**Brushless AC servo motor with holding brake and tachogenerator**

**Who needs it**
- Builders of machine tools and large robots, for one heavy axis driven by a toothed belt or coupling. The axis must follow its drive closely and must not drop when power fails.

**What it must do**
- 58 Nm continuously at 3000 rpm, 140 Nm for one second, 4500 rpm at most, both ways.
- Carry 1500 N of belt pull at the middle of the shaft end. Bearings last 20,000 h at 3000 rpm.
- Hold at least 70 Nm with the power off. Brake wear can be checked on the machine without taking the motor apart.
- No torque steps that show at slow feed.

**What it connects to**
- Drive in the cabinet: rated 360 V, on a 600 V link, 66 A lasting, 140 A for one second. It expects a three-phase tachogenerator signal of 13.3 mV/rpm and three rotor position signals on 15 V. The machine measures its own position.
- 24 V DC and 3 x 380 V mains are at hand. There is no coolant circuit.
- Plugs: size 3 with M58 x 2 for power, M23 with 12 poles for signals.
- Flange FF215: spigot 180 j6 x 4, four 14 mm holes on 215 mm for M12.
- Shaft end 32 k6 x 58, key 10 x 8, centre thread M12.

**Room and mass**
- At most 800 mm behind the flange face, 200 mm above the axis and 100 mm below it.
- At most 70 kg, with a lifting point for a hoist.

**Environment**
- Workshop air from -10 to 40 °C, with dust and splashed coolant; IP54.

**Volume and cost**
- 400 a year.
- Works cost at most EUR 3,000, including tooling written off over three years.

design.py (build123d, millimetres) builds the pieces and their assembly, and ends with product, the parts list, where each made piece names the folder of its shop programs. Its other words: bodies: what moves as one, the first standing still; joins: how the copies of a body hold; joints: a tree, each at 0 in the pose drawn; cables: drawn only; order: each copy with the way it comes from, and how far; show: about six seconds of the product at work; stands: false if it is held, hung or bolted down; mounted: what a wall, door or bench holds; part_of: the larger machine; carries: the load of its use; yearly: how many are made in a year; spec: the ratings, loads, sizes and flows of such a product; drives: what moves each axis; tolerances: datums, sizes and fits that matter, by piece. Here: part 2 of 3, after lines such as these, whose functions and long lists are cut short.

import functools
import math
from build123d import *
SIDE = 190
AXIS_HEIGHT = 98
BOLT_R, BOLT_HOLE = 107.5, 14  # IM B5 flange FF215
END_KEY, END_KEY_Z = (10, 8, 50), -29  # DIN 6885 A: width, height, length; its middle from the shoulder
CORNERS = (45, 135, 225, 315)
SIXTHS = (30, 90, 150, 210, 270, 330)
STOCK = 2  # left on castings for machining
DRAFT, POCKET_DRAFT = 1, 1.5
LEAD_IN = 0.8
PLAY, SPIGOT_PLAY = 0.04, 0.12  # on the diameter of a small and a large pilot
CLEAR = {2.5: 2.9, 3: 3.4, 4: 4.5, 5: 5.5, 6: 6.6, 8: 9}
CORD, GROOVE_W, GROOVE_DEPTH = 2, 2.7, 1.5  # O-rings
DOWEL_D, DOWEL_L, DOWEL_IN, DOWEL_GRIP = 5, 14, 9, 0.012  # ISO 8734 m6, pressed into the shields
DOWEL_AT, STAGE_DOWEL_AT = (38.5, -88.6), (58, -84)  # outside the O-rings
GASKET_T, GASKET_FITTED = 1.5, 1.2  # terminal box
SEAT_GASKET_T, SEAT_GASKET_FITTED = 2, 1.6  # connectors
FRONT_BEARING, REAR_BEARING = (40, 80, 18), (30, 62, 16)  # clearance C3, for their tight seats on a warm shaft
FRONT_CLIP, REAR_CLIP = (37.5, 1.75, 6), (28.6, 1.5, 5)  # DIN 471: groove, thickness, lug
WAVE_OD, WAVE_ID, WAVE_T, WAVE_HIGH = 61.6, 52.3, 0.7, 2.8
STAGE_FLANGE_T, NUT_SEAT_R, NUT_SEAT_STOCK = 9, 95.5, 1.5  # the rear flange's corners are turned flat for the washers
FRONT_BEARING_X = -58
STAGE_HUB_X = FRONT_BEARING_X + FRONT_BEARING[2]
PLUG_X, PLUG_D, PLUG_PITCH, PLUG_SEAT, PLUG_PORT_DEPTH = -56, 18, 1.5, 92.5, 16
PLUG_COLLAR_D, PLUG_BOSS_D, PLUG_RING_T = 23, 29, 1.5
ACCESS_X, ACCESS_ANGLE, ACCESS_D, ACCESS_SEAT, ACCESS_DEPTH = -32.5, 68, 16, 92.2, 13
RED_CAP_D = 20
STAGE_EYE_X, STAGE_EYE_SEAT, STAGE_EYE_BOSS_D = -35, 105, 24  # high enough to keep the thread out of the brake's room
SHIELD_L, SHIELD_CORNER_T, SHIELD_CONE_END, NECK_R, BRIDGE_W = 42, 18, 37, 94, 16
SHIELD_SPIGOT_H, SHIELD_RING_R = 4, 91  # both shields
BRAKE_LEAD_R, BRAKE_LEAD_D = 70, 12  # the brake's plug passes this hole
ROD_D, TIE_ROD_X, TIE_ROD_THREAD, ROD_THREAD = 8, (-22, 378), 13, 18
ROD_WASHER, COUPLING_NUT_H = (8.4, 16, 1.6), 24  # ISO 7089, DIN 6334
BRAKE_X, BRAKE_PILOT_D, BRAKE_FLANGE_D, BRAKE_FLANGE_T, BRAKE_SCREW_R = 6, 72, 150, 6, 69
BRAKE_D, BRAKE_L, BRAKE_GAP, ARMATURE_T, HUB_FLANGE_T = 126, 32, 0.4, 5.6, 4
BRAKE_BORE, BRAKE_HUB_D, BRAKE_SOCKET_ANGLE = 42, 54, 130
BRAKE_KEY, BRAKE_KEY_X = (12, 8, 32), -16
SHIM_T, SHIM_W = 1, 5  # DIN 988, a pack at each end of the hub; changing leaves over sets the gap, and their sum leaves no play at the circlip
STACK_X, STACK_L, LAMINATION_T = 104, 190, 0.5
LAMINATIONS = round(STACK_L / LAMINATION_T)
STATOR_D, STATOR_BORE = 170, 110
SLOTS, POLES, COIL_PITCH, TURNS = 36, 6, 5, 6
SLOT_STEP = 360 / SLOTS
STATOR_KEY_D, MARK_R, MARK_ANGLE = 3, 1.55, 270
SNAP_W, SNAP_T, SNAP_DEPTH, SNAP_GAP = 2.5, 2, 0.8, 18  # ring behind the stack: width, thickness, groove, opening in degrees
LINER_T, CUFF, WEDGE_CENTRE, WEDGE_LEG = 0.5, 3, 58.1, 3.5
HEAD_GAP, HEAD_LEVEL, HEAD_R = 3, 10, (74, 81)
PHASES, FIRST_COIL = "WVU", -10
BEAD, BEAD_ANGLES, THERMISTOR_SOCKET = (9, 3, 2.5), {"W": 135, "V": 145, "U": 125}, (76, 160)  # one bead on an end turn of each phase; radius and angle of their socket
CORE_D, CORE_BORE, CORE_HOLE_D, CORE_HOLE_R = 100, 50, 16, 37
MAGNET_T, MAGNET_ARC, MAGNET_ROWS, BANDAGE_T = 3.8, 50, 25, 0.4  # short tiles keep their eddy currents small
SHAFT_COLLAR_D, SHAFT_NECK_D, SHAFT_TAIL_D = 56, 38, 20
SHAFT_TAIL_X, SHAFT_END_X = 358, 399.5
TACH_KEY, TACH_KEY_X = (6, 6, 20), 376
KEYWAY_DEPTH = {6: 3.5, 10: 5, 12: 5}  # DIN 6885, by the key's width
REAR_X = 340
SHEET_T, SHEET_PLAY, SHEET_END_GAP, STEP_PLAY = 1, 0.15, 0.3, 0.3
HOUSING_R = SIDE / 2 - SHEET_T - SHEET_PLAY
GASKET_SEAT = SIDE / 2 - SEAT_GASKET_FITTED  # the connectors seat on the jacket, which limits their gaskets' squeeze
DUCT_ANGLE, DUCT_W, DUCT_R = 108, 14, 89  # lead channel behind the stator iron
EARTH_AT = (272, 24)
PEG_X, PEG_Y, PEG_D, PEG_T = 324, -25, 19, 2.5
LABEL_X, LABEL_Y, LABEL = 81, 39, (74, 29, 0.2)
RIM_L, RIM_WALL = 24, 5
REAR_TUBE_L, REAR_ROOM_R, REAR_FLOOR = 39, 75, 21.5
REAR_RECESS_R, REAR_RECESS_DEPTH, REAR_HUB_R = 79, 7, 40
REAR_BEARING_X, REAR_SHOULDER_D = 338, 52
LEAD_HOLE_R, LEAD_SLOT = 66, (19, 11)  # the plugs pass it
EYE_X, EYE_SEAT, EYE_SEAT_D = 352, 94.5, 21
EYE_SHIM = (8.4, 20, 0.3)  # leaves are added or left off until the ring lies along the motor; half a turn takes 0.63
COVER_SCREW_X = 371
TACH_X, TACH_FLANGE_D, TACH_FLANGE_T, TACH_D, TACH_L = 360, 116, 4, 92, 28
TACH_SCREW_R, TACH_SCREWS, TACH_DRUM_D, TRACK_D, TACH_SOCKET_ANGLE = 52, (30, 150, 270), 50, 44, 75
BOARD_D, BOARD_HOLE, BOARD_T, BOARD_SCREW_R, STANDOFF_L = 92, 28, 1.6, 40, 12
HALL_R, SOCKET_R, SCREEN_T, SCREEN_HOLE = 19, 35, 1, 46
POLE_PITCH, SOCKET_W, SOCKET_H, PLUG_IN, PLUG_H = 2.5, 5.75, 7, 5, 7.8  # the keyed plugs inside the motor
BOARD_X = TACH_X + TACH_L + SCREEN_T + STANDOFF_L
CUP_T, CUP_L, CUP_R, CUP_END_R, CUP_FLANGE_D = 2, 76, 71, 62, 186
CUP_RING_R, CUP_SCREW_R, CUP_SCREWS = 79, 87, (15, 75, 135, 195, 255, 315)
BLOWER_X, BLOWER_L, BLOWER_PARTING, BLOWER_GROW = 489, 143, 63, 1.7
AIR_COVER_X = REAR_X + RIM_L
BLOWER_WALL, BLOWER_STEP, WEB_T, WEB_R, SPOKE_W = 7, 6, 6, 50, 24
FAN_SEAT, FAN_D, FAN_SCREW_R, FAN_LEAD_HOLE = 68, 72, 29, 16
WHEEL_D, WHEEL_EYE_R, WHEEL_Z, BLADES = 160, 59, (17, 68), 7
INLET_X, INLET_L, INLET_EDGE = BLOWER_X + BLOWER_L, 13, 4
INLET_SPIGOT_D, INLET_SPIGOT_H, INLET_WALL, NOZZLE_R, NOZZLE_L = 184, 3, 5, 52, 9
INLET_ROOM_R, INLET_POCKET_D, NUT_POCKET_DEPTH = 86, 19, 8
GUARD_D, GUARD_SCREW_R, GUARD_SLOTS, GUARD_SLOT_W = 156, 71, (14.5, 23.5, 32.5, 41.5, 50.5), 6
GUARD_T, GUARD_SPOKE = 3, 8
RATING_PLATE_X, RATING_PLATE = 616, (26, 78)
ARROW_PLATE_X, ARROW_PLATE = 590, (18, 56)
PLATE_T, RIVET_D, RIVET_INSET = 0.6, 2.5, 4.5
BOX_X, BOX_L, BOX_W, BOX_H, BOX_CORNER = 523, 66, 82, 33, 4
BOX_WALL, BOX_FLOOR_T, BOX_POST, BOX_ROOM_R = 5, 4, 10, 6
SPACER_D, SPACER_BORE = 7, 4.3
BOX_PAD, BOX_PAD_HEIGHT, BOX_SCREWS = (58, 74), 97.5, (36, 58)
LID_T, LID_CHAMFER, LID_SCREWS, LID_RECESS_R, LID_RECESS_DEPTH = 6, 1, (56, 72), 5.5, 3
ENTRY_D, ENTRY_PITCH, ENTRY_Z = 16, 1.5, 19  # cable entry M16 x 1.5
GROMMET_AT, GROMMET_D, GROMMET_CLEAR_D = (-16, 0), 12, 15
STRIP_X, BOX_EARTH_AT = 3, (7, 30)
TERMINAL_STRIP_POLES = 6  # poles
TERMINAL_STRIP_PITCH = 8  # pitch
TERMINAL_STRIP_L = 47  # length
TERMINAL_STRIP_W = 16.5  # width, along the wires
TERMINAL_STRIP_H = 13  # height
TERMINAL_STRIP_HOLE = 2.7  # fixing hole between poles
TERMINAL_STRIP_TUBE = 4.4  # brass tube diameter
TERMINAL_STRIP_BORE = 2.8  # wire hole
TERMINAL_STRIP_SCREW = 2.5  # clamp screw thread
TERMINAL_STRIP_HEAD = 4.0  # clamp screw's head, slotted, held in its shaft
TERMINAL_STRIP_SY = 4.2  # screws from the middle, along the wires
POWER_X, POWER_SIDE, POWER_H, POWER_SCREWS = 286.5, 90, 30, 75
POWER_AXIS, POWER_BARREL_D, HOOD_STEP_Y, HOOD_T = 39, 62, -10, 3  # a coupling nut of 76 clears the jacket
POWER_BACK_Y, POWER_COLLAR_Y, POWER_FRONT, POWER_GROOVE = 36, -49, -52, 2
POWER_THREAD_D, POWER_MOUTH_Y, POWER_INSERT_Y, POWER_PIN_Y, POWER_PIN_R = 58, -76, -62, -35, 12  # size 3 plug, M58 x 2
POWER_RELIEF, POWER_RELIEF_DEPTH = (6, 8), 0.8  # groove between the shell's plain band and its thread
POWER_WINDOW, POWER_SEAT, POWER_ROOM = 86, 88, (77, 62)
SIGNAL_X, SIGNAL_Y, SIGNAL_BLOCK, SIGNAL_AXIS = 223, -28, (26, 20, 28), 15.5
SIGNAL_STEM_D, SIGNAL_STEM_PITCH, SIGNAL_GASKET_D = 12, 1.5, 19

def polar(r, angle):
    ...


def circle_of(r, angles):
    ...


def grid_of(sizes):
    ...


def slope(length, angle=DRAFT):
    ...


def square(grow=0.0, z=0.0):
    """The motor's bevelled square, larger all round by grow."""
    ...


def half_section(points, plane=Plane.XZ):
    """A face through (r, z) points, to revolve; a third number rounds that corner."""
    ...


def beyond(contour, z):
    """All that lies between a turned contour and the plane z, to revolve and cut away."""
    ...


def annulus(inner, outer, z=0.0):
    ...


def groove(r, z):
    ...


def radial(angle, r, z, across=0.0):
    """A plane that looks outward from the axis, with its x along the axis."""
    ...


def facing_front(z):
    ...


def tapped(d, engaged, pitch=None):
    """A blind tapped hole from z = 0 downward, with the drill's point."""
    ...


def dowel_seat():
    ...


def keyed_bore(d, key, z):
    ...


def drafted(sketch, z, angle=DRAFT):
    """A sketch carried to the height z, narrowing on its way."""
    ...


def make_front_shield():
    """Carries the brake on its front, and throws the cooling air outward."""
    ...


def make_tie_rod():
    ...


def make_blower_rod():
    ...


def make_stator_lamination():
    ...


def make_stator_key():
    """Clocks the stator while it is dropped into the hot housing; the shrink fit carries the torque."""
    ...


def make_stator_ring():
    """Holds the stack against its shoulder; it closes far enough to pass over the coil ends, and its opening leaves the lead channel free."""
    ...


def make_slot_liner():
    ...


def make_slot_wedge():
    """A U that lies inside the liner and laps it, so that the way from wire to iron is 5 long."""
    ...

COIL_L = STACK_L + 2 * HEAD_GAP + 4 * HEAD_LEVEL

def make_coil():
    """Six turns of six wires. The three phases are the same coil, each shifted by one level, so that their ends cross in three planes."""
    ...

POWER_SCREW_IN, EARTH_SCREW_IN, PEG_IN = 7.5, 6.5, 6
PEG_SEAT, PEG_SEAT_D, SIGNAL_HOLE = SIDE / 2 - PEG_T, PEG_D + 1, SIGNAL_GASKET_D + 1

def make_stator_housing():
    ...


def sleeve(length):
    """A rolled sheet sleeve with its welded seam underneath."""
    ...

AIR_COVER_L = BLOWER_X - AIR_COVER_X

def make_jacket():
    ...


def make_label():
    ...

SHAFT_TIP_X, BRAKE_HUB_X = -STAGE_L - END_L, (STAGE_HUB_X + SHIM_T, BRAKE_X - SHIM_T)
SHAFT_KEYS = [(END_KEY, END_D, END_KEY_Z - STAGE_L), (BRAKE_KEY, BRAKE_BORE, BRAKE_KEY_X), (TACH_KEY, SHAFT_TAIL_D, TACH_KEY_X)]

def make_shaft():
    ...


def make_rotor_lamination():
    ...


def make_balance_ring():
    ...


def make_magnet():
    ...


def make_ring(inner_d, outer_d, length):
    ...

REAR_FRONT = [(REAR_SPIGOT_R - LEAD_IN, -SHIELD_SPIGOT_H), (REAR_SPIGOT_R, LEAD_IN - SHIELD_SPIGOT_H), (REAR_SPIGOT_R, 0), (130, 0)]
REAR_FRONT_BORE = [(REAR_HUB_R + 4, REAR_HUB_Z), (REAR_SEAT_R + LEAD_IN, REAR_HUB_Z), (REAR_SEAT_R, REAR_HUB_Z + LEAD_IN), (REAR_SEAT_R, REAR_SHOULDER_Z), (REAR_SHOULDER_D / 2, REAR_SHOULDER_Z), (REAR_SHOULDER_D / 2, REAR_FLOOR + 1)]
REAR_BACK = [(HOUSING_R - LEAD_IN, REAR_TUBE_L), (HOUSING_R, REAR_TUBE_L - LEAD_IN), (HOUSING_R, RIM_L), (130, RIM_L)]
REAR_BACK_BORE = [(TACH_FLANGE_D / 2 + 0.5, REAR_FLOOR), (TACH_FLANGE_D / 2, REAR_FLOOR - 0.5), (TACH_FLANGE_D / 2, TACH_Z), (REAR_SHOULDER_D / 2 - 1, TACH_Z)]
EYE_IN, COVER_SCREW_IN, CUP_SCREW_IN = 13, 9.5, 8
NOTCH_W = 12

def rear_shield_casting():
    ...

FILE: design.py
def make_rear_shield():
    with BuildPart() as shield:
        add(rear_shield_casting())
        revolve(beyond([(0, REAR_FLOOR + 1), *REAR_FRONT_BORE[::-1], (REAR_HUB_R + 4, -SHIELD_SPIGOT_H), *REAR_FRONT], -20), Axis.Z, mode=Mode.SUBTRACT)
        revolve(beyond([*REAR_BACK_BORE[::-1], (REAR_BACK_BORE[0][0], REAR_TUBE_L), *REAR_BACK], 60), Axis.Z, mode=Mode.SUBTRACT)
        extrude(groove(SHIELD_RING_R, 0), amount=GROOVE_DEPTH, mode=Mode.SUBTRACT)
        extrude(groove(CUP_RING_R, REAR_TUBE_L), amount=-GROOVE_DEPTH, mode=Mode.SUBTRACT)
        with Locations(*circle_of(BOLT_R, CORNERS)):
            Hole(CLEAR[ROD_D] / 2)
        with Locations(Pos(*DOWEL_AT) * Location(facing_front(0))):
            add(dowel_seat(), mode=Mode.SUBTRACT)
        with Locations(*circle_of(TACH_SCREW_R, TACH_SCREWS)):
            Hole(2)
        with BuildSketch(), PolarLocations(LEAD_HOLE_R, 1, DUCT_ANGLE):
            SlotOverall(*LEAD_SLOT, rotation=90)
        extrude(amount=REAR_FLOOR, mode=Mode.SUBTRACT)
        with BuildSketch():  # the signal leads cross the spigot in a notch
            with PolarLocations(REAR_RECESS_R, 1, DUCT_ANGLE):
                Rectangle(2 * NOTCH_W, NOTCH_W)
        extrude(amount=-SHIELD_SPIGOT_H, mode=Mode.SUBTRACT)
        with Locations((0, 0, REAR_TUBE_L)), Locations(*circle_of(CUP_SCREW_R, CUP_SCREWS)):
            add(tapped(4, CUP_SCREW_IN), mode=Mode.SUBTRACT)
        with Locations(radial(90, HOUSING_R, COVER_SCREW_X - REAR_X)):
            add(tapped(6, COVER_SCREW_IN), mode=Mode.SUBTRACT)
        with Locations(radial(180, EYE_SEAT, EYE_X - REAR_X)):
            Cylinder(EYE_SEAT_D / 2, 2, align=(Align.CENTER, Align.CENTER, Align.MIN), mode=Mode.SUBTRACT)
            add(tapped(8, EYE_IN), mode=Mode.SUBTRACT)
    return shield.part


def board_blank(hole, thickness):
    with BuildPart() as blank:
        extrude(annulus(hole / 2, BOARD_D / 2), amount=thickness)
        with Locations(*circle_of(BOARD_SCREW_R, TACH_SCREWS)):
            Hole(CLEAR[3] / 2)
    return blank.part


def make_hall_board():
    return board_blank(BOARD_HOLE, BOARD_T)


def make_hall_screen():
    return board_blank(SCREEN_HOLE, SCREEN_T)


CUP_INSIDE = [(0, CUP_L - CUP_T), (CUP_END_R, CUP_L - CUP_T, 12), (CUP_R, 0, 3 + CUP_T), (CUP_FLANGE_D / 2, 0)]


def make_feedback_cover():
    lean = math.degrees(math.atan((CUP_R - CUP_END_R) / (CUP_L - CUP_T)))
    out = slope(CUP_T, 45 - lean / 2)
    with BuildPart() as cover:
        revolve(half_section([*CUP_INSIDE, (CUP_FLANGE_D / 2, CUP_T), (CUP_R + out, CUP_T, 3), (CUP_END_R + out, CUP_L, 12 + CUP_T), (0, CUP_L)]), Axis.Z)
        with Locations(*circle_of(CUP_SCREW_R, CUP_SCREWS)):
            Hole(CLEAR[4] / 2)
    return cover.part


# ---------------------------------------------------------------- blower

def make_air_cover():
    with BuildPart() as cover:
        add(sleeve(AIR_COVER_L))
        with Locations(radial(90, SIDE / 2, COVER_SCREW_X - AIR_COVER_X)):
            Hole(CLEAR[6] / 2, 2 * SHEET_T)
    return cover.part


def blower_top(x):
    """Height of the drafted top of the blower housing over the axis."""
    return SIDE / 2 + BLOWER_GROW - slope(abs(x - BLOWER_X - BLOWER_PARTING))


STEP_GROW = -SHEET_T - STEP_PLAY
INLET_REGISTER_Z = BLOWER_L - INLET_SPIGOT_H - 1
RIVETS = [(x, side * (size[1] / 2 - RIVET_INSET)) for x, size in ((RATING_PLATE_X, RATING_PLATE), (ARROW_PLATE_X, ARROW_PLATE)) for side in (1, -1)]


def blower_casting():
    front, rear = -BLOWER_STEP - STOCK, BLOWER_L + STOCK
    with BuildPart() as casting:
        for end in (front, rear):
            add(drafted(square(BLOWER_GROW, BLOWER_PARTING), end))
        with BuildSketch(Plane.XY.offset(BLOWER_PARTING)):  # pad for the terminal box
            with Locations((0, BOX_PAD_HEIGHT + STOCK - 3)):
                Rectangle(BOX_PAD[1] + 2, 7)
        extrude(amount=BOX_X - BOX_PAD[0] / 2 - BLOWER_X - BLOWER_PARTING, taper=DRAFT)
        for end, way in ((front, -1), (rear, 1)):
            depth = abs(end - BLOWER_PARTING) - WEB_T / 2
            add(drafted(square(BLOWER_GROW - BLOWER_WALL + slope(depth), end), end - way * depth), mode=Mode.SUBTRACT)
        for way in (-1, 1):  # air windows between the four spokes that carry the blower
            with BuildSketch(Plane.XY.offset(BLOWER_PARTING + way * WEB_T / 2), mode=Mode.PRIVATE) as windows:
                add(square(BLOWER_GROW - BLOWER_WALL - 1))
                Circle(WEB_R, mode=Mode.SUBTRACT)
                Rectangle(SIDE, SPOKE_W, mode=Mode.SUBTRACT)
                Rectangle(SPOKE_W, SIDE, mode=Mode.SUBTRACT)
                fillet(windows.vertices().filter_by(lambda v: min(abs(v.X), abs(v.Y)) < SPOKE_W), 6)
            add(drafted(windows.sketch, BLOWER_PARTING, 3), mode=Mode.SUBTRACT)
        with BuildSketch(Plane.XY.offset(BLOWER_PARTING + WEB_T / 2)):
            Circle(FAN_D / 2 + 6)
        extrude(amount=FAN_SEAT + STOCK - BLOWER_PARTING - WEB_T / 2, taper=15)
    return casting.part


def make_blower_housing():
    def top(x, y):
        return radial(90, BOX_PAD_HEIGHT, x - BLOWER_X, -y)

    with BuildPart() as housing:
        add(blower_casting())
        split(bisect_by=Plane.XY.offset(-BLOWER_STEP), keep=Keep.TOP)
        split(bisect_by=Plane.XY.offset(BLOWER_L), keep=Keep.BOTTOM)
        with BuildSketch():  # step for the air cover
            add(square(10))
            add(square(STEP_GROW), mode=Mode.SUBTRACT)
        extrude(amount=-BLOWER_STEP, mode=Mode.SUBTRACT)
        with Locations((0, 0, BLOWER_L)):
            Hole(INLET_SPIGOT_D / 2, BLOWER_L - INLET_REGISTER_Z)
        with Locations((0, 0, FAN_SEAT)):
            Cylinder(FAN_D / 2 + 0.1, 2 * STOCK, align=(Align.CENTER, Align.CENTER, Align.MIN), mode=Mode.SUBTRACT)
            Hole(FAN_LEAD_HOLE / 2, 10)
            with Locations(*circle_of(FAN_SCREW_R, CORNERS)):
                Hole(CLEAR[4] / 2, 10)
        with Locations(top(BOX_X, 0)):
            Box(SIDE, SIDE, 10, align=(Align.CENTER, Align.CENTER, Align.MIN), mode=Mode.SUBTRACT)
        with Locations(*[top(BOX_X + x, y) for x, y in grid_of(BOX_SCREWS)]):
            Hole(2, 10)
        with Locations(top(BOX_X + GROMMET_AT[0], GROMMET_AT[1])):
            Hole(GROMMET_CLEAR_D / 2, 10)
        with Locations(*[top(x, y) for x, y in RIVETS]):
            Hole(RIVET_D / 2, 10)
    return housing.part


INLET_SPIGOT_R, INLET_FLOOR = INLET_SPIGOT_D / 2 - 0.1, INLET_L - INLET_WALL
INLET_FRONT = [(INLET_SPIGOT_R - LEAD_IN, -INLET_SPIGOT_H), (INLET_SPIGOT_R, LEAD_IN - INLET_SPIGOT_H), (INLET_SPIGOT_R, 0), (130, 0)]


def inlet_casting():
    top, floor, lip = -STOCK, INLET_FLOOR, -INLET_SPIGOT_H - STOCK
    with BuildPart() as casting:
        extrude(square(0.2, floor), amount=INLET_WALL, taper=DRAFT)
        fillet(casting.edges().group_by(Axis.Z)[-1], INLET_EDGE)
        add(drafted(square(0.2, floor), top))
        revolve(half_section([(0, top), (0, lip), (INLET_SPIGOT_R + STOCK, lip), (INLET_SPIGOT_R + STOCK + 0.2, top)]), Axis.Z)
        revolve(half_section([(0, lip), (INLET_ROOM_R + 0.4, lip), (INLET_ROOM_R, floor, 4), (NOZZLE_R + 8, floor), (NOZZLE_R + 8, INLET_L), (0, INLET_L)]), Axis.Z, mode=Mode.SUBTRACT)
        # bell mouth that dips into the wheel's eye
        revolve(half_section([(NOZZLE_R + 0.5, -NOZZLE_L), (NOZZLE_R + 4.2, -NOZZLE_L), (NOZZLE_R + 4.7, floor, 3), (NOZZLE_R + 10, floor), (NOZZLE_R + 10, INLET_L), (NOZZLE_R + 0.2, INLET_L, 4.5), (NOZZLE_R, floor)]), Axis.Z)
    return casting.part


def make_inlet_cap():
    with BuildPart() as cap:
        add(inlet_casting())
        revolve(beyond([(INLET_ROOM_R - 2, -INLET_SPIGOT_H), *INLET_FRONT], -20), Axis.Z, mode=Mode.SUBTRACT)
        with Locations((0, 0, INLET_L)):
            with Locations(*circle_of(BOLT_R, CORNERS)):
                CounterBoreHole(CLEAR[ROD_D] / 2, INLET_POCKET_D / 2, NUT_POCKET_DEPTH)
            with Locations(*circle_of(GUARD_SCREW_R, CORNERS)):
                Hole(2)
    return cap.part


def make_guard():
    with BuildPart() as guard:
        with BuildSketch():
            Circle(GUARD_D / 2)
            for r in GUARD_SLOTS:
                half = 45 - math.degrees((GUARD_SLOT_W + GUARD_SPOKE) / 2 / r)
                for middle in (0, 90, 180, 270):
                    SlotArc(Edge.make_circle(r, start_angle=middle - half, end_angle=middle + half), GUARD_SLOT_W, mode=Mode.SUBTRACT)
            with Locations(*circle_of(GUARD_SCREW_R, CORNERS)):
                Circle(CLEAR[4] / 2, mode=Mode.SUBTRACT)
        extrude(amount=GUARD_T)
    return guard.part


def plate(size):
    with BuildPart() as part:
        with BuildSketch():
            RectangleRounded(*size, 1)
            with GridLocations(1, size[1] - 2 * RIVET_INSET, 1, 2):
                Circle(CLEAR[RIVET_D] / 2, mode=Mode.SUBTRACT)
        extrude(amount=PLATE_T)
    return part.part


def make_rating_plate():
    return plate(RATING_PLATE)


def make_arrow_plate():
    return plate(ARROW_PLATE)


# ---------------------------------------------------------------- terminal box and gaskets

STRIP_SCREWS = [(STRIP_X, side * TERMINAL_STRIP_PITCH * (TERMINAL_STRIP_POLES - 2) / 2) for side in (1, -1)]
LID_SCREW_IN = 8


def box_room(z=0.0, inset=0.0):
    """The inside of the box; each corner is left full for a lid screw."""
    with BuildSketch(Plane.XY.offset(z)) as room:
        Rectangle(BOX_L - 2 * (BOX_WALL + inset), BOX_W - 2 * (BOX_WALL + inset))
        chamfer(room.vertices(), BOX_POST - inset * (2 - math.sqrt(2)))
        fillet(room.vertices(), BOX_ROOM_R - inset)
    return room.sketch


def make_terminal_box():
    with BuildPart() as box:
        with BuildSketch():
            RectangleRounded(BOX_L, BOX_W, BOX_CORNER)
        extrude(amount=BOX_H)
        extrude(box_room(BOX_FLOOR_T), amount=BOX_H, mode=Mode.SUBTRACT)
        with Locations((0, 0, BOX_H)), Locations(*grid_of(LID_SCREWS)):
            add(tapped(4, LID_SCREW_IN), mode=Mode.SUBTRACT)
        with Locations(*grid_of(BOX_SCREWS)):
            Hole(CLEAR[4] / 2, BOX_FLOOR_T)
        with Locations(GROMMET_AT):
            Hole(GROMMET_D / 2, BOX_FLOOR_T)
        with Locations(*STRIP_SCREWS):
            Hole(1.25, BOX_FLOOR_T)
        with Locations(BOX_EARTH_AT):
            Hole(2, BOX_FLOOR_T)
        with Locations(Plane.XZ.offset(BOX_W / 2)), Locations((0, ENTRY_Z)):
            Hole(ENTRY_D / 2, BOX_WALL + 1)
    return box.part


def make_box_lid():
    with BuildPart() as lid:
        with BuildSketch():
            RectangleRounded(BOX_L, BOX_W, BOX_CORNER)
        extrude(amount=LID_T)
        chamfer(lid.edges().group_by(Axis.Z)[-1], LID_CHAMFER)
        with BuildSketch(Plane.XY.offset(LID_T)):
            with Locations(*grid_of((LID_SCREWS[0] + 2 * LID_RECESS_R, LID_SCREWS[1] + 2 * LID_RECESS_R))):
                RectangleRounded(4 * LID_RECESS_R, 4 * LID_RECESS_R, LID_RECESS_R)
        extrude(amount=-LID_RECESS_DEPTH, mode=Mode.SUBTRACT)
        with Locations(*grid_of(LID_SCREWS)):
            Hole(CLEAR[4] / 2)
    return lid.part


def make_lid_gasket():
    with BuildPart() as gasket:
        with BuildSketch():
            RectangleRounded(BOX_L, BOX_W, BOX_CORNER)
            add(box_room(), mode=Mode.SUBTRACT)
            with Locations(*grid_of(LID_SCREWS)):
                Circle(SPACER_D / 2, mode=Mode.SUBTRACT)
        extrude(amount=GASKET_T)
    return gasket.part


def make_box_gasket():
    with BuildPart() as gasket:
        with BuildSketch():
            RectangleRounded(*BOX_PAD, 3)
            with Locations(*grid_of(BOX_SCREWS)):
                Circle(SPACER_D / 2, mode=Mode.SUBTRACT)
            with Locations(GROMMET_AT):
                Circle(GROMMET_CLEAR_D / 2, mode=Mode.SUBTRACT)
            with Locations(BOX_EARTH_AT):
                Circle(2.5, mode=Mode.SUBTRACT)
        extrude(amount=GASKET_T)
    return gasket.part


def make_gasket_spacer():
    """Sits in a gasket's screw hole, so that the screw clamps metal, limits the squeeze and carries the earth across."""
    return make_ring(SPACER_BORE, SPACER_D, GASKET_FITTED)


def make_power_gasket():
    with BuildPart() as gasket:
        with BuildSketch():
            RectangleRounded(POWER_WINDOW - 1, POWER_WINDOW - 1, 3)
            RectangleRounded(*POWER_ROOM, 6, mode=Mode.SUBTRACT)
            with Locations(*grid_of((POWER_SCREWS, POWER_SCREWS))):
                Circle(CLEAR[5] / 2, mode=Mode.SUBTRACT)
        extrude(amount=SEAT_GASKET_T)
    return gasket.part


# ---------------------------------------------------------------- bought units

def make_brake_body():
    """Stands forward from its seat; the potted coil lies between the two pole faces."""
    r, bore, pilot = BRAKE_D / 2, BRAKE_HUB_D / 2 + 4, (BRAKE_PILOT_D - PLAY) / 2
    with BuildPart() as body:
        revolve(half_section([(bore, 3), (pilot - 0.5, 3), (pilot, 2.5), (pilot, 0), (BRAKE_FLANGE_D / 2, 0), (BRAKE_FLANGE_D / 2, -BRAKE_FLANGE_T), (r, -BRAKE_FLANGE_T),
                              (r, -BRAKE_L), (r - 8, -BRAKE_L), (r - 8, 1 - BRAKE_L), (r - 20, 1 - BRAKE_L), (r - 20, -BRAKE_L), (bore, -BRAKE_L)]), Axis.Z)
        with Locations(*circle_of(BRAKE_SCREW_R, SIXTHS)):
            Hole(CLEAR[6] / 2)
        with BuildSketch(), PolarLocations(BRAKE_FLANGE_D / 2, 1, DUCT_ANGLE):  # notch for the lead
            SlotCenterToCenter(BRAKE_FLANGE_D - 2 * BRAKE_LEAD_R, BRAKE_LEAD_D)
        extrude(amount=-BRAKE_FLANGE_T, mode=Mode.SUBTRACT)
    return body.part


def make_brake_armature():
    """Armature disc, diaphragm spring and keyed hub; drawn released."""
    face, hub = -BRAKE_L - BRAKE_GAP, BRAKE_HUB_D / 2
    front, end = (x - BRAKE_X for x in BRAKE_HUB_X)
    back, spring, flange = face - ARMATURE_T, face - ARMATURE_T - 0.5, face - ARMATURE_T - 0.5 - HUB_FLANGE_T
    with BuildPart() as armature:
        revolve(half_section([(0, end), (hub, end), (hub, spring), (hub + 10, spring), (hub + 10, back), (hub + 5, back), (hub + 5, face), (BRAKE_D / 2, face), (BRAKE_D / 2, back),
                              (hub + 25, back), (hub + 25, spring), (hub + 14, spring), (hub + 14, flange), (hub, flange), (hub - 1.5, front), (0, front)]), Axis.Z)
        extrude(keyed_bore(BRAKE_BORE + PLAY, BRAKE_KEY, front), amount=end - front, mode=Mode.SUBTRACT)
    return armature.part


def make_tach_stator():
    with BuildPart() as stator:
        bore = TACH_DRUM_D / 2 + 0.7
        revolve(half_section([(bore, 0), (TACH_FLANGE_D / 2 - PLAY, 0), (TACH_FLANGE_D / 2 - PLAY, TACH_FLANGE_T), (TACH_D / 2, TACH_FLANGE_T), (TACH_D / 2, TACH_L), (bore, TACH_L)]), Axis.Z)
        with BuildSketch():  # slots for timing
            for a in TACH_SCREWS:
                SlotArc(Edge.make_circle(TACH_SCREW_R, start_angle=a - 12, end_angle=a + 12), CLEAR[4])
        extrude(amount=TACH_FLANGE_T, mode=Mode.SUBTRACT)
        with Locations((0, 0, TACH_L)), Locations(*circle_of(BOARD_SCREW_R, TACH_SCREWS)):
            Hole(1.5, 8)
    return stator.part


TACH_HUB = (SHAFT_TAIL_X - TACH_X, SHAFT_END_X + 0.5 - TACH_X)


def make_tach_rotor():
    """Keyed hub with the generator's magnet drum and the six-pole track that the Hall latches read."""
    hub, drum, track = 15, TACH_DRUM_D / 2, TRACK_D / 2
    with BuildPart() as rotor:
        revolve(half_section([(0, TACH_HUB[0]), (hub, TACH_HUB[0]), (hub, 3), (drum, 3), (drum, TACH_L - 3), (hub, TACH_L - 3), (hub, TACH_L + 4), (track, TACH_L + 4), (track, TACH_HUB[1]), (0, TACH_HUB[1])]), Axis.Z)
        extrude(keyed_bore(SHAFT_TAIL_D + PLAY, TACH_KEY, TACH_HUB[0]), amount=TACH_HUB[1] - TACH_HUB[0], mode=Mode.SUBTRACT)
    return rotor.part


def make_blower_stator():
    with BuildPart() as stator:
        revolve(half_section([(0, 0), (FAN_D / 2, 0), (FAN_D / 2, 11), (12, 11), (12, 16), (29, 16), (29, 44), (12, 44), (12, 48), (4, 48), (4, 12), (0, 12)]), Axis.Z)
        with Locations(*circle_of(FAN_SCREW_R, CORNERS)):
            Cylinder(2, 9, align=(Align.CENTER, Align.CENTER, Align.MIN), mode=Mode.SUBTRACT)
    return stator.part


def make_blower_wheel():
    """External rotor with a backward-curved wheel."""
    back, mouth = WHEEL_Z
    r, eye = WHEEL_D / 2, WHEEL_EYE_R
    with BuildPart() as wheel:
        with BuildSketch(Plane.XY.offset(back + 1)) as blade:
            with BuildLine():
                ThreePointArc(polar(eye - 12, 0), polar(eye + 6, 22), polar(r - 1, 40))
            trace(line_width=2)
        with PolarLocations(0, BLADES):
            add(Solid.extrude(blade.sketch.face(), (0, 0, mouth - back - 10.5)))
        revolve(half_section([(0, 13), (3.97, 13), (3.97, 48.05), (12, 48.05), (12, 50), (29.4, 50), (29.4, 12), (FAN_D / 2, 12), (FAN_D / 2, back), (r, back), (r, back + 2), (FAN_D / 2, back + 2), (FAN_D / 2, 54, 5), (0, 54)]), Axis.Z)
        revolve(half_section([(r, mouth - 10), (r, mouth - 8), (eye + 2, mouth - 8, 4), (eye + 2, mouth), (eye, mouth), (eye, mouth - 10, 6)]), Axis.Z)
    return wheel.part


POWER_PINS = {"U": (POWER_PIN_R, 0), "V": (0, POWER_PIN_R), "W": (-POWER_PIN_R, 0), "PE": (0, -POWER_PIN_R)}
BRAKE_PINS = [(POWER_PIN_R, POWER_PIN_R), (-POWER_PIN_R, POWER_PIN_R)]
POWER_SCREW_SEAT = 26.85


def mouth_plane(y, height):
    """A plane across a connector that looks toward its plug."""
    return Plane((0, y, height), x_dir=(1, 0, 0), z_dir=(0, -1, 0))


@functools.cache
def power_housing():
    with BuildPart() as housing:
        with BuildSketch():
            RectangleRounded(POWER_SIDE, POWER_SIDE, 2)
        extrude(amount=POWER_H)
        with BuildSketch(Plane.XY.offset(POWER_H)):
            with Locations((0, (POWER_SIDE / 2 + HOOD_STEP_Y) / 2)):
                RectangleRounded(POWER_SIDE, POWER_SIDE / 2 - HOOD_STEP_Y, 2)
        extrude(amount=HOOD_T)
        with BuildPart():
            with BuildSketch(mouth_plane(POWER_BACK_Y, POWER_AXIS)):
                Circle(POWER_BARREL_D / 2)
            barrel = extrude(amount=POWER_BACK_Y - POWER_FRONT)
            fillet(barrel.edges().group_by(Axis.Y)[-1], 3)
            with BuildSketch(mouth_plane(POWER_COLLAR_Y, POWER_AXIS)):  # a groove sets off the collar behind the thread
                Circle(POWER_BARREL_D / 2 + 1)
                Circle(POWER_BARREL_D / 2 - POWER_GROOVE / 2, mode=Mode.SUBTRACT)
            extrude(amount=-POWER_GROOVE, mode=Mode.SUBTRACT)
        with BuildSketch(mouth_plane(POWER_BACK_Y - 4, POWER_AXIS)):
            Circle(POWER_THREAD_D / 2 - 2.5)
        extrude(amount=POWER_SIDE, mode=Mode.SUBTRACT)
        with BuildSketch():
            RectangleRounded(*POWER_ROOM, 6)
        extrude(amount=POWER_H / 2, mode=Mode.SUBTRACT)
        with BuildSketch():
            RectangleRounded(POWER_THREAD_D - 2, POWER_ROOM[1], 6)
        extrude(amount=POWER_H, mode=Mode.SUBTRACT)
        with Locations((0, 0, POWER_H + HOOD_T)):
            with Locations(*grid_of((POWER_SCREWS, POWER_SCREWS))):
                CounterBoreHole(CLEAR[5] / 2, 4.75, POWER_H + HOOD_T - POWER_SCREW_SEAT)
            with GridLocations(POWER_SCREWS, 1, 2, 1):
                CounterBoreHole(2.5, 4.75, HOOD_T - 1, 13)
    return housing.part


def make_power_base():
    with BuildPart() as base:
        add(power_housing())
        split(bisect_by=Plane.XY.offset(POWER_H), keep=Keep.BOTTOM)
    return base.part


def make_power_hood():
    with BuildPart() as hood:
        add(power_housing())
        split(bisect_by=Plane.XY.offset(POWER_H), keep=Keep.TOP)
    return hood.part


def make_power_shell():
    r, length, seat = POWER_THREAD_D / 2, POWER_FRONT - POWER_MOUTH_Y, POWER_FRONT - POWER_INSERT_Y
    with BuildPart() as shell:
        revolve(half_section([(r - 4.5, -12), (r - 2.5, -12), (r - 2.5, 0), (r - 1, 0), (r, 1), (r, length - 1), (r - 1, length), (r - 3.5, length), (r - 3.5, seat), (r - 4.5, seat)]), Axis.Z)
        extrude(annulus(r - POWER_RELIEF_DEPTH, r + 1, POWER_RELIEF[0]), amount=POWER_RELIEF[1] - POWER_RELIEF[0], mode=Mode.SUBTRACT)
        with PolarLocations(r - 3.5, 2, 230, 160), Locations((0, 0, length)):  # keyways for the plug
            Box(2.4, 3, 2 * (length - seat), mode=Mode.SUBTRACT)
    return shell.part


def make_power_insert():
    with BuildPart() as insert:
        Cylinder(POWER_THREAD_D / 2 - 4.5, 20, align=(Align.CENTER, Align.CENTER, Align.MAX))
        with Locations(*POWER_PINS.values()):
            Hole(5)
        with Locations(*BRAKE_PINS):
            Hole(1.25)
    return insert.part


def make_pin(d, length):
    with BuildPart() as pin:
        Cylinder(d / 2, length, align=(Align.CENTER, Align.CENTER, Align.MIN))
        fillet(pin.edges().group_by(Axis.Z)[-1], d / 5)
    return pin.part


SIGNAL_FRONT = -SIGNAL_BLOCK[1] / 2


def make_signal_housing():
    with BuildPart() as housing:
        Box(*SIGNAL_BLOCK, align=(Align.CENTER, Align.CENTER, Align.MIN))
        fillet(housing.edges().filter_by(Axis.Y).group_by(Axis.Z)[-1], 1.5)
        Cylinder(SIGNAL_STEM_D / 2, 8, align=(Align.CENTER, Align.CENTER, Align.MAX))
        with BuildSketch(mouth_plane(SIGNAL_FRONT, SIGNAL_AXIS - 0.5)):
            RectangleRounded(25, 25, 3)
        extrude(amount=2)
        with BuildSketch(mouth_plane(SIGNAL_FRONT - 2, SIGNAL_AXIS - 0.5)):
            with GridLocations(20, 19.5, 2, 2):
                Circle(2.2)
        extrude(amount=1.6)
        with BuildSketch(mouth_plane(SIGNAL_FRONT - 2, SIGNAL_AXIS)):
            Circle(10)
        extrude(amount=6)
        with BuildSketch(mouth_plane(SIGNAL_FRONT - 8, SIGNAL_AXIS)):  # M23 x 1 for the 12-pole plug
            Circle(11.5)
        extrude(amount=9)
        with BuildSketch(mouth_plane(-SIGNAL_FRONT - 3, SIGNAL_AXIS)):
            Circle(8.5)
        extrude(amount=40, mode=Mode.SUBTRACT)
        Hole(SIGNAL_STEM_D / 2 - 1.5, SIGNAL_AXIS)
    return housing.part


def make_signal_insert():
    with BuildPart() as insert:
        Cylinder(8.5, 6, align=(Align.CENTER, Align.CENTER, Align.MIN))
        with Locations(*circle_of(6, range(0, 360, 40)), *circle_of(2.2, (90, 210, 330))):
            Cylinder(0.5, 13, align=(Align.CENTER, Align.CENTER, Align.MIN))
    return insert.part


def make_signal_cap():
    with BuildPart() as cap:
        revolve(half_section([(11.46, 0), (12.6, 0), (13.4, 8), (15, 9), (15, 12.5, 1.5), (9, 12.5), (8.5, 12), (0, 12), (0, 9), (11.46, 9)]), Axis.Z)
    return cap.part


def keys_of(poles, y):
    return [(side * POLE_PITCH * (poles - 1) / 2, y) for side in (1, -1)]


def make_socket(poles):
    length = POLE_PITCH * poles + 0.8
    with BuildPart() as socket:
        Box(length + 1.6, SOCKET_W, SOCKET_H, align=(Align.CENTER, Align.CENTER, Align.MIN))
        with Locations((0, 0, SOCKET_H - PLUG_IN)):
            Box(length, 4.2, SOCKET_H, align=(Align.CENTER, Align.CENTER, Align.MIN), mode=Mode.SUBTRACT)
            with Locations(*keys_of(poles, -2.5)):  # keyways
                Box(1.4, 2, SOCKET_H, align=(Align.CENTER, Align.CENTER, Align.MIN), mode=Mode.SUBTRACT)
    return socket.part


def make_plug(poles):
    with BuildPart() as plug:
        Box(POLE_PITCH * poles + 0.8, 4.25, PLUG_H, align=(Align.CENTER, Align.CENTER, Align.MIN))
        with Locations(*keys_of(poles, -2.2)):
            Box(1.2, 1.2, PLUG_H, align=(Align.CENTER, Align.CENTER, Align.MIN))
    return plug.part


def make_terminal_strip_housing():
    mid = 1.2 + TERMINAL_STRIP_TUBE / 2
    with BuildPart() as housing:
        with BuildSketch():
            Rectangle(TERMINAL_STRIP_L - 2, TERMINAL_STRIP_HOLE + 2.4)  # the web that joins the poles
        extrude(amount=2.5)
        with GridLocations(TERMINAL_STRIP_PITCH, 1, TERMINAL_STRIP_POLES, 1):
            Box(TERMINAL_STRIP_PITCH - 1, TERMINAL_STRIP_W, mid + TERMINAL_STRIP_TUBE / 2 + 0.8, align=(Align.CENTER, Align.CENTER, Align.MIN))
            with Locations((0, -TERMINAL_STRIP_SY), (0, TERMINAL_STRIP_SY)):
                Cylinder(TERMINAL_STRIP_HEAD / 2 + 1.05, TERMINAL_STRIP_H, align=(Align.CENTER, Align.CENTER, Align.MIN))
        with GridLocations(TERMINAL_STRIP_PITCH, 1, TERMINAL_STRIP_POLES - 1, 1):
            Cylinder(TERMINAL_STRIP_HOLE / 2, 3 * TERMINAL_STRIP_H, mode=Mode.SUBTRACT)  # for the fixing screws, whose heads sit between the towers
        with GridLocations(TERMINAL_STRIP_PITCH, 1, TERMINAL_STRIP_POLES, 1):
            with Locations(Location((0, 0, mid), (90, 0, 0))):
                Cylinder(TERMINAL_STRIP_TUBE / 2 + 0.03, TERMINAL_STRIP_W + 1, mode=Mode.SUBTRACT)
            with Locations((0, -TERMINAL_STRIP_SY, mid), (0, TERMINAL_STRIP_SY, mid)):
                Cylinder(TERMINAL_STRIP_SCREW / 2 + 0.5, TERMINAL_STRIP_H, align=(Align.CENTER, Align.CENTER, Align.MIN), mode=Mode.SUBTRACT)
            with Locations((0, -TERMINAL_STRIP_SY, mid + TERMINAL_STRIP_TUBE / 2), (0, TERMINAL_STRIP_SY, mid + TERMINAL_STRIP_TUBE / 2)):
                Cylinder(TERMINAL_STRIP_HEAD / 2 + 0.25, TERMINAL_STRIP_H, align=(Align.CENTER, Align.CENTER, Align.MIN), mode=Mode.SUBTRACT)  # room for the head to come down
    return housing.part

def make_terminal_strip_tubes():
    with BuildPart() as tubes:
        with GridLocations(TERMINAL_STRIP_PITCH, 1, TERMINAL_STRIP_POLES, 1):
            with Locations(Location((0, 0, 1.2 + TERMINAL_STRIP_TUBE / 2), (90, 0, 0))):
                Cylinder(TERMINAL_STRIP_TUBE / 2, TERMINAL_STRIP_W - 4)
                Cylinder(TERMINAL_STRIP_BORE / 2, TERMINAL_STRIP_W, mode=Mode.SUBTRACT)
            with Locations((0, -TERMINAL_STRIP_SY, 1.2 + TERMINAL_STRIP_TUBE / 2), (0, TERMINAL_STRIP_SY, 1.2 + TERMINAL_STRIP_TUBE / 2)):
                Cylinder(TERMINAL_STRIP_SCREW / 2 + 0.03, TERMINAL_STRIP_H, align=(Align.CENTER, Align.CENTER, Align.MIN), mode=Mode.SUBTRACT)
    return tubes.part


def make_terminal_strip_screws():
    tip = 1.2 + TERMINAL_STRIP_TUBE / 2 + TERMINAL_STRIP_BORE / 2
    with BuildPart() as screws:
        with GridLocations(TERMINAL_STRIP_PITCH, 1, TERMINAL_STRIP_POLES, 1):
            with Locations((0, -TERMINAL_STRIP_SY, tip), (0, TERMINAL_STRIP_SY, tip)):
                Cylinder(TERMINAL_STRIP_SCREW / 2, TERMINAL_STRIP_H - 1.5 - tip, align=(Align.CENTER, Align.CENTER, Align.MIN))
            with Locations((0, -TERMINAL_STRIP_SY, TERMINAL_STRIP_H - 1.5), (0, TERMINAL_STRIP_SY, TERMINAL_STRIP_H - 1.5)):
                Cylinder(TERMINAL_STRIP_HEAD / 2, 0.7 * TERMINAL_STRIP_SCREW, align=(Align.CENTER, Align.CENTER, Align.MAX))
                Box(TERMINAL_STRIP_HEAD + 1, 0.8, 1.8, mode=Mode.SUBTRACT)
    return screws.part


# ---------------------------------------------------------------- standard parts

SOCKET_HEADS = {2.5: (4.5, 2), 3: (5.5, 2.5), 4: (7, 3), 5: (8.5, 4), 6: (10, 5), 8: (13, 6)}  # ISO 4762: head, key


def shank(d, length):
    tip = min(0.12 * d, 0.1 * d if d > 5 else 0.6)
    return [(0, -length), (d / 2 - tip, -length), (d / 2, tip - length)]


def hexagon(across_flats, z):
    with BuildSketch(Plane.XY.offset(z)) as sketch:
        RegularPolygon(across_flats / 2, 6, major_radius=False)
    return sketch.sketch


def make_socket_screw(d, length):
    head, key = SOCKET_HEADS[d]
    with BuildPart() as screw:
        revolve(half_section([*shank(d, length), (d / 2, 0), (head / 2, 0), (head / 2, 0.9 * d), (head / 2 - 0.08 * d, d), (0, d)]), Axis.Z)
        extrude(hexagon(key, d), amount=-0.55 * d, mode=Mode.SUBTRACT)
    return screw.part


def make_button_screw(d, length):
    with BuildPart() as screw:
        revolve(half_section([*shank(d, length), (d / 2, 0), (0.95 * d, 0), (0.95 * d, 0.1 * d), (0.75 * d, 0.38 * d, 0.7 * d), (0.38 * d, 0.55 * d), (0, 0.55 * d)]), Axis.Z)
        extrude(hexagon(0.6 * d, 0.55 * d), amount=-0.35 * d, mode=Mode.SUBTRACT)
    return screw.part


def make_slotted(d, length, head_d, head_t):
    with BuildPart() as screw:
        revolve(half_section([*shank(d, length), (d / 2, 0), (head_d / 2, 0), (head_d / 2, head_t, 0.8), (0, head_t)]), Axis.Z)
        with Locations(Location((0, 0, head_t), (0, 0, 25))):
            Box(0.65 * head_d, 1.8, head_t, mode=Mode.SUBTRACT)
    return screw.part


NUT_H = 6.8


def make_nut(height=NUT_H):
    with BuildPart() as nut:
        extrude(hexagon(13, 0), amount=height)
        revolve(half_section([(ROD_D / 2, 0), (6.45, 0), (7.8, 0.8), (7.8, height - 0.8), (6.45, height), (ROD_D / 2, height)]), Axis.Z, mode=Mode.INTERSECT)
    return nut.part


def make_lock_nut():
    with BuildPart() as nut:
        add(make_nut())
        revolve(half_section([(ROD_D / 2, NUT_H), (6.1, NUT_H), (6.1, 8.3), (5.2, 9.2), (ROD_D / 2, 9.2)]), Axis.Z)
    return nut.part


def make_dowel():
    r = (DOWEL_D + DOWEL_GRIP) / 2
    with BuildPart() as pin:
        revolve(half_section([(0, 0), (r - slope(LEAD_IN, 15), 0), (r, LEAD_IN), (r, DOWEL_L, 0.4), (0, DOWEL_L)]), Axis.Z)
    return pin.part


def make_shim(bore):
    return make_ring(bore + 0.1, bore + 2 * SHIM_W, SHIM_T)


def make_standoff():
    with BuildPart() as standoff:
        extrude(hexagon(5.5, 0), amount=STANDOFF_L)
        Cylinder(1.5, 6, align=(Align.CENTER, Align.CENTER, Align.MAX))
        with Locations((0, 0, STANDOFF_L)):
            Hole(1.5, 7)
    return standoff.part


def make_key(key):
    with BuildPart() as part:
        with BuildSketch():
            SlotOverall(key[2], key[0])
        extrude(amount=key[1])
        chamfer(part.edges().group_by(Axis.Z)[0] + part.edges().group_by(Axis.Z)[-1], key[0] / 20)
    return part.part


def make_bearing_ring(bearing, outer):
    bore, outside, width = bearing
    middle, ball = (bore + outside) / 4, 0.15 * (outside - bore)
    race, lip = middle - 0.6 * ball, middle + 0.6 * ball
    with BuildPart() as ring:
        if outer:
            revolve(half_section([(lip, 0), (outside / 2, 0, 1), (outside / 2, width, 1), (lip, width)]), Axis.Z)
            for z in (0.6, width - 1.2):
                extrude(annulus(race + 0.3, lip, z), amount=0.6)
            with Locations((0, 0, width / 2)):
                Torus(middle, ball, mode=Mode.SUBTRACT)
        else:  # with the balls
            revolve(half_section([(bore / 2, 0, 1), (race, 0), (race, width), (bore / 2, width, 1)]), Axis.Z)
            with PolarLocations(middle, int(2 * middle / ball)), Locations((0, 0, width / 2)):
                Sphere(ball - 0.02)
    return ring.part


def make_circlip(clip):
    inner, thickness, lug = clip[0] / 2, *clip[1:]
    with BuildPart() as ring:
        with BuildSketch():
            with Locations((0, 0.15 * lug)):
                Circle(inner + 0.6 * lug)
            Rectangle(2.6 * lug, inner + lug, align=(Align.CENTER, Align.MAX))
            Circle(inner + lug, mode=Mode.INTERSECT)
            Circle(inner, mode=Mode.SUBTRACT)
            Rectangle(0.9 * lug, inner + 2 * lug, align=(Align.CENTER, Align.MAX), mode=Mode.SUBTRACT)
            with Locations((-0.88 * lug, -inner - 0.4 * lug), (0.88 * lug, -inner - 0.4 * lug)):
                Circle(0.2 * lug, mode=Mode.SUBTRACT)
        extrude(amount=thickness)
    return ring.part


def make_shaft_seal(seal):
    r, h, w = seal[0] / 2, (seal[1] - seal[0]) / 2, seal[2]
    case = [(0.93, 0), (1, 0.1), (1, 0.9), (0.93, 1), (0.76, 1), (0.72, 0.95), (0.72, 0.28)]
    lip = [(0.3, 0.28), (0.25, 0.42), (0.4, 0.6), (0.36, 0.88), (0.3, 0.95), (0.23, 0.95), (0, 0.72), (0.205, 0.28), (0.22, 0)]
    with BuildPart() as part:
        revolve(half_section([(r + a * h, b * w) for a, b in case] + [(r + a * w, b * w) for a, b in lip]), Axis.Z)
    return part.part


def make_o_ring(r):
    with BuildPart() as ring:
        Torus(r, CORD / 2)
    return ring.part


def make_wave_spring():
    wave = (WAVE_HIGH - WAVE_T) / 2
    edges = [Edge.make_spline([(*polar(d / 2, a), wave + polar(wave, 3 * a)[0]) for a in range(0, 360, 10)], periodic=True) for d in (WAVE_ID, WAVE_OD)]
    with BuildPart() as spring:
        extrude(Face.make_surface_from_curves(*edges), amount=WAVE_T, dir=(0, 0, 1))
    return spring.part


def make_eye_bolt():
    with BuildPart() as bolt:
        revolve(half_section([*shank(8, EYE_IN), (4, 0), (10, 0), (10, 2.7), (2.2, 6), (0, 6)]), Axis.Z)
        with Locations(Location((0, 0, 18), (0, 90, 0))):
            Torus(14, 4)
    return bolt.part


def make_screw_plug():
    with BuildPart() as plug:
        revolve(half_section([*shank(PLUG_D, 12), (PLUG_D / 2, 0), (PLUG_COLLAR_D / 2, 0), (PLUG_COLLAR_D / 2, 3.5), (PLUG_COLLAR_D / 2 - 0.5, 4), (0, 4)]), Axis.Z)
        extrude(hexagon(8, 4), amount=-7.5, mode=Mode.SUBTRACT)
    return plug.part


def make_red_cap():
    r = ACCESS_D / 2
    with BuildPart() as cap:
        revolve(half_section([(0, 1), (RED_CAP_D / 2, 1, 0.5), (RED_CAP_D / 2, 0), (r + 0.25, 0), (r + 0.25, -9.9), (r + 0.6, -10.2), (r - 0.5, -13), (r - 1, -13), (r - 1, 0), (0, 0)]), Axis.Z)
    return cap.part


def make_drive_rivet():
    with BuildPart() as rivet:
        revolve(half_section([*shank(RIVET_D + 0.04, 5), (RIVET_D / 2 + 0.02, 0), (2.3, 0), (2.3, 1.4, 1.3), (0, 1.4)]), Axis.Z)
    return rivet.part


def make_grommet():
    r = GROMMET_D / 2
    with BuildPart() as grommet:
        revolve(half_section([(3, -14), (4, -14), (r - 1, -2), (r, -2), (r + 1, -0.5), (r + 1, 0), (r, 0), (r, BOX_FLOOR_T), (r + 2, BOX_FLOOR_T), (r + 2, BOX_FLOOR_T + 2, 1), (3, BOX_FLOOR_T + 2)]), Axis.Z)
    return grommet.part


def make_lead_bush():
    def oval(grow):
        with BuildSketch() as sketch:
            SlotOverall(LEAD_SLOT[0] + 2 * grow, LEAD_SLOT[1] + 2 * grow, rotation=90)
        return sketch.sketch

    length = REAR_FLOOR - REAR_RECESS_DEPTH
    with BuildPart() as bush:
        extrude(oval(0.15), amount=-length)
        chamfer(bush.edges().group_by(Axis.Z)[0], 0.5)
        extrude(oval(1), amount=1.5)
        extrude(oval(-1.2), amount=length, both=True, mode=Mode.SUBTRACT)
    return bush.part


MOTOR_LUG, BOX_LUG = (1.1, 6.5, 11, 17, 6.7), (0.8, 4.3, 8, 12, 3.9)  # DIN 46234: thickness, hole, ring, middle to end, barrel
WAVE_WASHER_T = 0.5  # pressed flat


def make_lug(thickness, hole, ring, length, barrel):
    with BuildPart() as lug:
        with BuildSketch():
            Circle(ring / 2)
            Rectangle(length, 0.8 * barrel, align=(Align.MIN, Align.CENTER))
            Circle(hole / 2, mode=Mode.SUBTRACT)
        extrude(amount=thickness)
        with BuildSketch(Plane.YZ.offset(length)):
            with Locations((0, barrel / 2 + 0.2)):
                Circle(barrel / 2)
        extrude(amount=-1.2 * barrel)
    return lug.part


def make_thermistor():
    with BuildPart() as bead:
        Box(*BEAD, align=(Align.CENTER, Align.CENTER, Align.MIN))
        fillet(bead.edges().group_by(Axis.Z)[-1], 1)
    return bead.part


# ---------------------------------------------------------------- places

AXIS = Location(Plane((0, 0, AXIS_HEIGHT), x_dir=(0, 1, 0), z_dir=(1, 0, 0)))
FLIP = Rot(180, 0, 0)
KEYS_UP = 90


def at(x, turn=0.0):
    return AXIS * Location((0, 0, x), (0, 0, turn))


def around(x, r, angles):
    return [AXIS * Location((*p, x)) for p in circle_of(r, angles)]


def outward(angle, r, x, across=0.0):
    return AXIS * Location(radial(angle, r, x, across))


def on_top(x, y, height):
    return Location((x, y, AXIS_HEIGHT + height))


def socket_place(x, r, angle):
    return at(x, angle - 90) * Pos(0, r)


def key_place(key, d, x):
    return outward(KEYS_UP, d / 2 - KEYWAY_DEPTH[key[0]], x)


def spot(x, r, angle, across=0.0):
    """A point near the axis, in the product's frame."""
    return list(outward(angle, r, x, across).position)


def way(along, out, angle):
    return [along, *polar(out, angle)]


COIL_X = STACK_X - HEAD_GAP - 3 * HEAD_LEVEL
COILS = [(level, FIRST_COIL + (2 * level + 6 * k) * SLOT_STEP) for level in range(len(PHASES)) for k in range(POLES)]  # the angle is that of the first slot
MAGNETS = [(STACK_X + row * STACK_L / MAGNET_ROWS, KEYS_UP + (180 + 360 * pole) / POLES + (row - (MAGNET_ROWS - 1) / 2) * SLOT_STEP / MAGNET_ROWS) for row in range(MAGNET_ROWS) for pole in range(POLES)]  # the rows are staggered over one slot pitch
HEAD_X = {phase: COIL_X + COIL_L + (level - 0.5) * HEAD_LEVEL for level, phase in enumerate(PHASES)}
HEAD_END_X = COIL_X + COIL_L + 2 * HEAD_LEVEL
CUP_X = REAR_X + REAR_TUBE_L
FAN_X = BLOWER_X + FAN_SEAT
BOX_HEIGHT = BOX_PAD_HEIGHT + GASKET_FITTED
BOX = on_top(BOX_X, 0, BOX_HEIGHT)
BOX_FLOOR = BOX * Pos(0, 0, BOX_FLOOR_T)
STRIP_PLACE = BOX_FLOOR * Location((STRIP_X, 0, 0), (0, 0, 90))
LID = BOX * Pos(0, 0, BOX_H + GASKET_FITTED)
POWER = on_top(POWER_X, 0, SIDE / 2)
SIGNAL = on_top(SIGNAL_X, SIGNAL_Y, SIDE / 2)
HALL_SOCKET = socket_place(BOARD_X + BOARD_T, SOCKET_R, 90)
TACH_SOCKET = socket_place(TACH_X + TACH_FLANGE_T, TACH_SCREW_R, TACH_SOCKET_ANGLE)
BRAKE_SOCKET = socket_place(BRAKE_X - BRAKE_FLANGE_T, BRAKE_SCREW_R, BRAKE_SOCKET_ANGLE) * FLIP
PTC_SOCKET = socket_place(HEAD_END_X, *THERMISTOR_SOCKET)
PLUGGED = Pos(0, 0, SOCKET_H - PLUG_IN)
DOWELS = [at(DOWEL_IN) * Pos(*STAGE_DOWEL_AT) * FLIP, at(SHIELD_L - DOWEL_IN) * Pos(*DOWEL_AT), at(REAR_X + DOWEL_IN) * Pos(*DOWEL_AT) * FLIP]
ROD_WASHERS_X = (-STAGE_FLANGE_T - ROD_WASHER[2], REAR_X + RIM_L)
EYES = [(EYE_SEAT, EYE_X), (STAGE_EYE_SEAT, STAGE_EYE_X)]
EARTH = on_top(*EARTH_AT, GASKET_SEAT) * Rot(0, 0, -75)
BOX_EARTH = BOX_FLOOR * Pos(*BOX_EARTH_AT) * Rot(0, 0, 180)
SQUEEZE, SEAT_SQUEEZE = (GASKET_FITTED - GASKET_T) / 2, (SEAT_GASKET_FITTED - SEAT_GASKET_T) / 2

if __name__ == "__main__":
    stator_lamination, rotor_lamination = make_stator_lamination(), make_rotor_lamination()
    liner, wedge, coil, magnet = make_slot_liner(), make_slot_wedge(), make_coil(), make_magnet()
    tie_rod, blower_rod, nut, coupling_nut = make_tie_rod(), make_blower_rod(), make_nut(), make_nut(COUPLING_NUT_H)
    rod_washer, dowel, bead, small_socket, small_plug = make_ring(*ROD_WASHER), make_dowel(), make_thermistor(), make_socket(2), make_plug(2)
    balance_ring, shield_ring, standoff, rivet = make_balance_ring(), make_o_ring(SHIELD_RING_R), make_standoff(), make_drive_rivet()
    power_pin, brake_pin = make_pin(10, 40), make_pin(2.5, 33)
    screw = functools.cache(make_socket_screw)
    button = functools.cache(make_button_screw)
    lock_nut, spacer = make_lock_nut(), make_gasket_spacer()
    eye_bolt, eye_shim = make_eye_bolt(), make_ring(*EYE_SHIM)
    slots = [k * SLOT_STEP for k in range(SLOTS)]
    stack = [STACK_X + k * LAMINATION_T for k in range(LAMINATIONS)]
    pins = POWER * Location(mouth_plane(POWER_PIN_Y, POWER_AXIS))

    assembly = Compound(children=[
        at(SHIELD_L) * make_stator_housing(),  # Stator housing-1
        *[at(x) * stator_lamination for x in stack],  # Stator lamination
        at(STACK_X, MARK_ANGLE) * Pos(STATOR_D / 2, 0) * make_stator_key(),  # Stator key-1
        at(STACK_X + STACK_L, DUCT_ANGLE + SNAP_GAP / 2) * make_stator_ring(),  # Stator ring-1
        *[at(STACK_X - CUFF, a) * liner for a in slots],  # Slot liner
        *[at(COIL_X + level * HEAD_LEVEL, a) * coil for level, a in COILS],  # Coil
        *[at(STACK_X - CUFF, a) * wedge for a in slots],  # Slot wedge
        *[outward(BEAD_ANGLES[phase], HEAD_R[0], HEAD_X[phase]) * FLIP * bead for phase in PHASES],  # Thermistor
        PTC_SOCKET * small_socket,  # Thermistor socket-1
        PTC_SOCKET * PLUGGED * small_plug,  # Thermistor plug-1
        at(SHIELD_L) * make_jacket(),  # Jacket-1
        outward(180, PEG_SEAT, PEG_X, -PEG_Y) * make_slotted(6, PEG_IN, PEG_D, PEG_T),  # Jacket screw-1
        outward(180, SIDE / 2, LABEL_X, -LABEL_Y) * make_label(),  # Label-1

        at(0, KEYS_UP) * make_shaft(),  # Shaft-1
        at(STACK_X) * FLIP * balance_ring,  # Balance ring-1
        at(STACK_X + STACK_L) * balance_ring,  # Balance ring-2
        *[at(x, KEYS_UP) * rotor_lamination for x in stack],  # Rotor lamination
        *[at(x, a - MAGNET_ARC / 2) * magnet for x, a in MAGNETS],  # Magnet
        at(STACK_X) * make_ring(CORE_D + 2 * MAGNET_T, CORE_D + 2 * MAGNET_T + 2 * BANDAGE_T, STACK_L),  # Bandage-1
        key_place(*SHAFT_KEYS[0]) * make_key(END_KEY),  # Shaft key-1
        key_place(*SHAFT_KEYS[1]) * make_key(BRAKE_KEY),  # Brake key-1
        key_place(*SHAFT_KEYS[2]) * make_key(TACH_KEY),  # Tacho key-1

        at(0) * make_front_shield(),  # Front shield-1
        *[p * dowel for p in DOWELS],  # Dowel
        at(BRAKE_X) * make_brake_body(),  # Brake body-1
        at(BRAKE_X, KEYS_UP) * make_brake_armature(),  # Brake armature-1
        *[p * FLIP * screw(6, 16) for p in around(BRAKE_X - BRAKE_FLANGE_T, BRAKE_SCREW_R, SIXTHS)],  # Brake screw
        BRAKE_SOCKET * small_socket,  # Brake socket-1
        BRAKE_SOCKET * PLUGGED * small_plug,  # Brake plug-1
        at(BRAKE_HUB_X[1]) * make_shim(BRAKE_BORE),  # Collar shim-1
        at(STAGE_HUB_X) * make_shim(FRONT_BEARING[0]),  # Bearing shim-1
        at(FRONT_BEARING_X) * make_bearing_ring(FRONT_BEARING, False),  # Front bearing inner ring-1
        at(FRONT_BEARING_X) * make_bearing_ring(FRONT_BEARING, True),  # Front bearing outer ring-1
        at(FRONT_BEARING_X - FRONT_CLIP[1]) * make_circlip(FRONT_CLIP),  # Front circlip-1
        at(SHIELD_L - GROOVE_DEPTH / 2) * shield_ring,  # Shield O-ring-1
        at(REAR_X + GROOVE_DEPTH / 2) * shield_ring,  # Shield O-ring-2

        at(REAR_BEARING_X) * make_bearing_ring(REAR_BEARING, False),  # Rear bearing inner ring-1
        at(REAR_BEARING_X) * make_bearing_ring(REAR_BEARING, True),  # Rear bearing outer ring-1
        at(REAR_BEARING_X + REAR_BEARING[2]) * make_circlip(REAR_CLIP),  # Rear circlip-1
        at(REAR_BEARING_X + REAR_BEARING[2]) * make_wave_spring(),  # Wave spring-1
        at(REAR_X) * make_rear_shield(),  # Rear shield-1
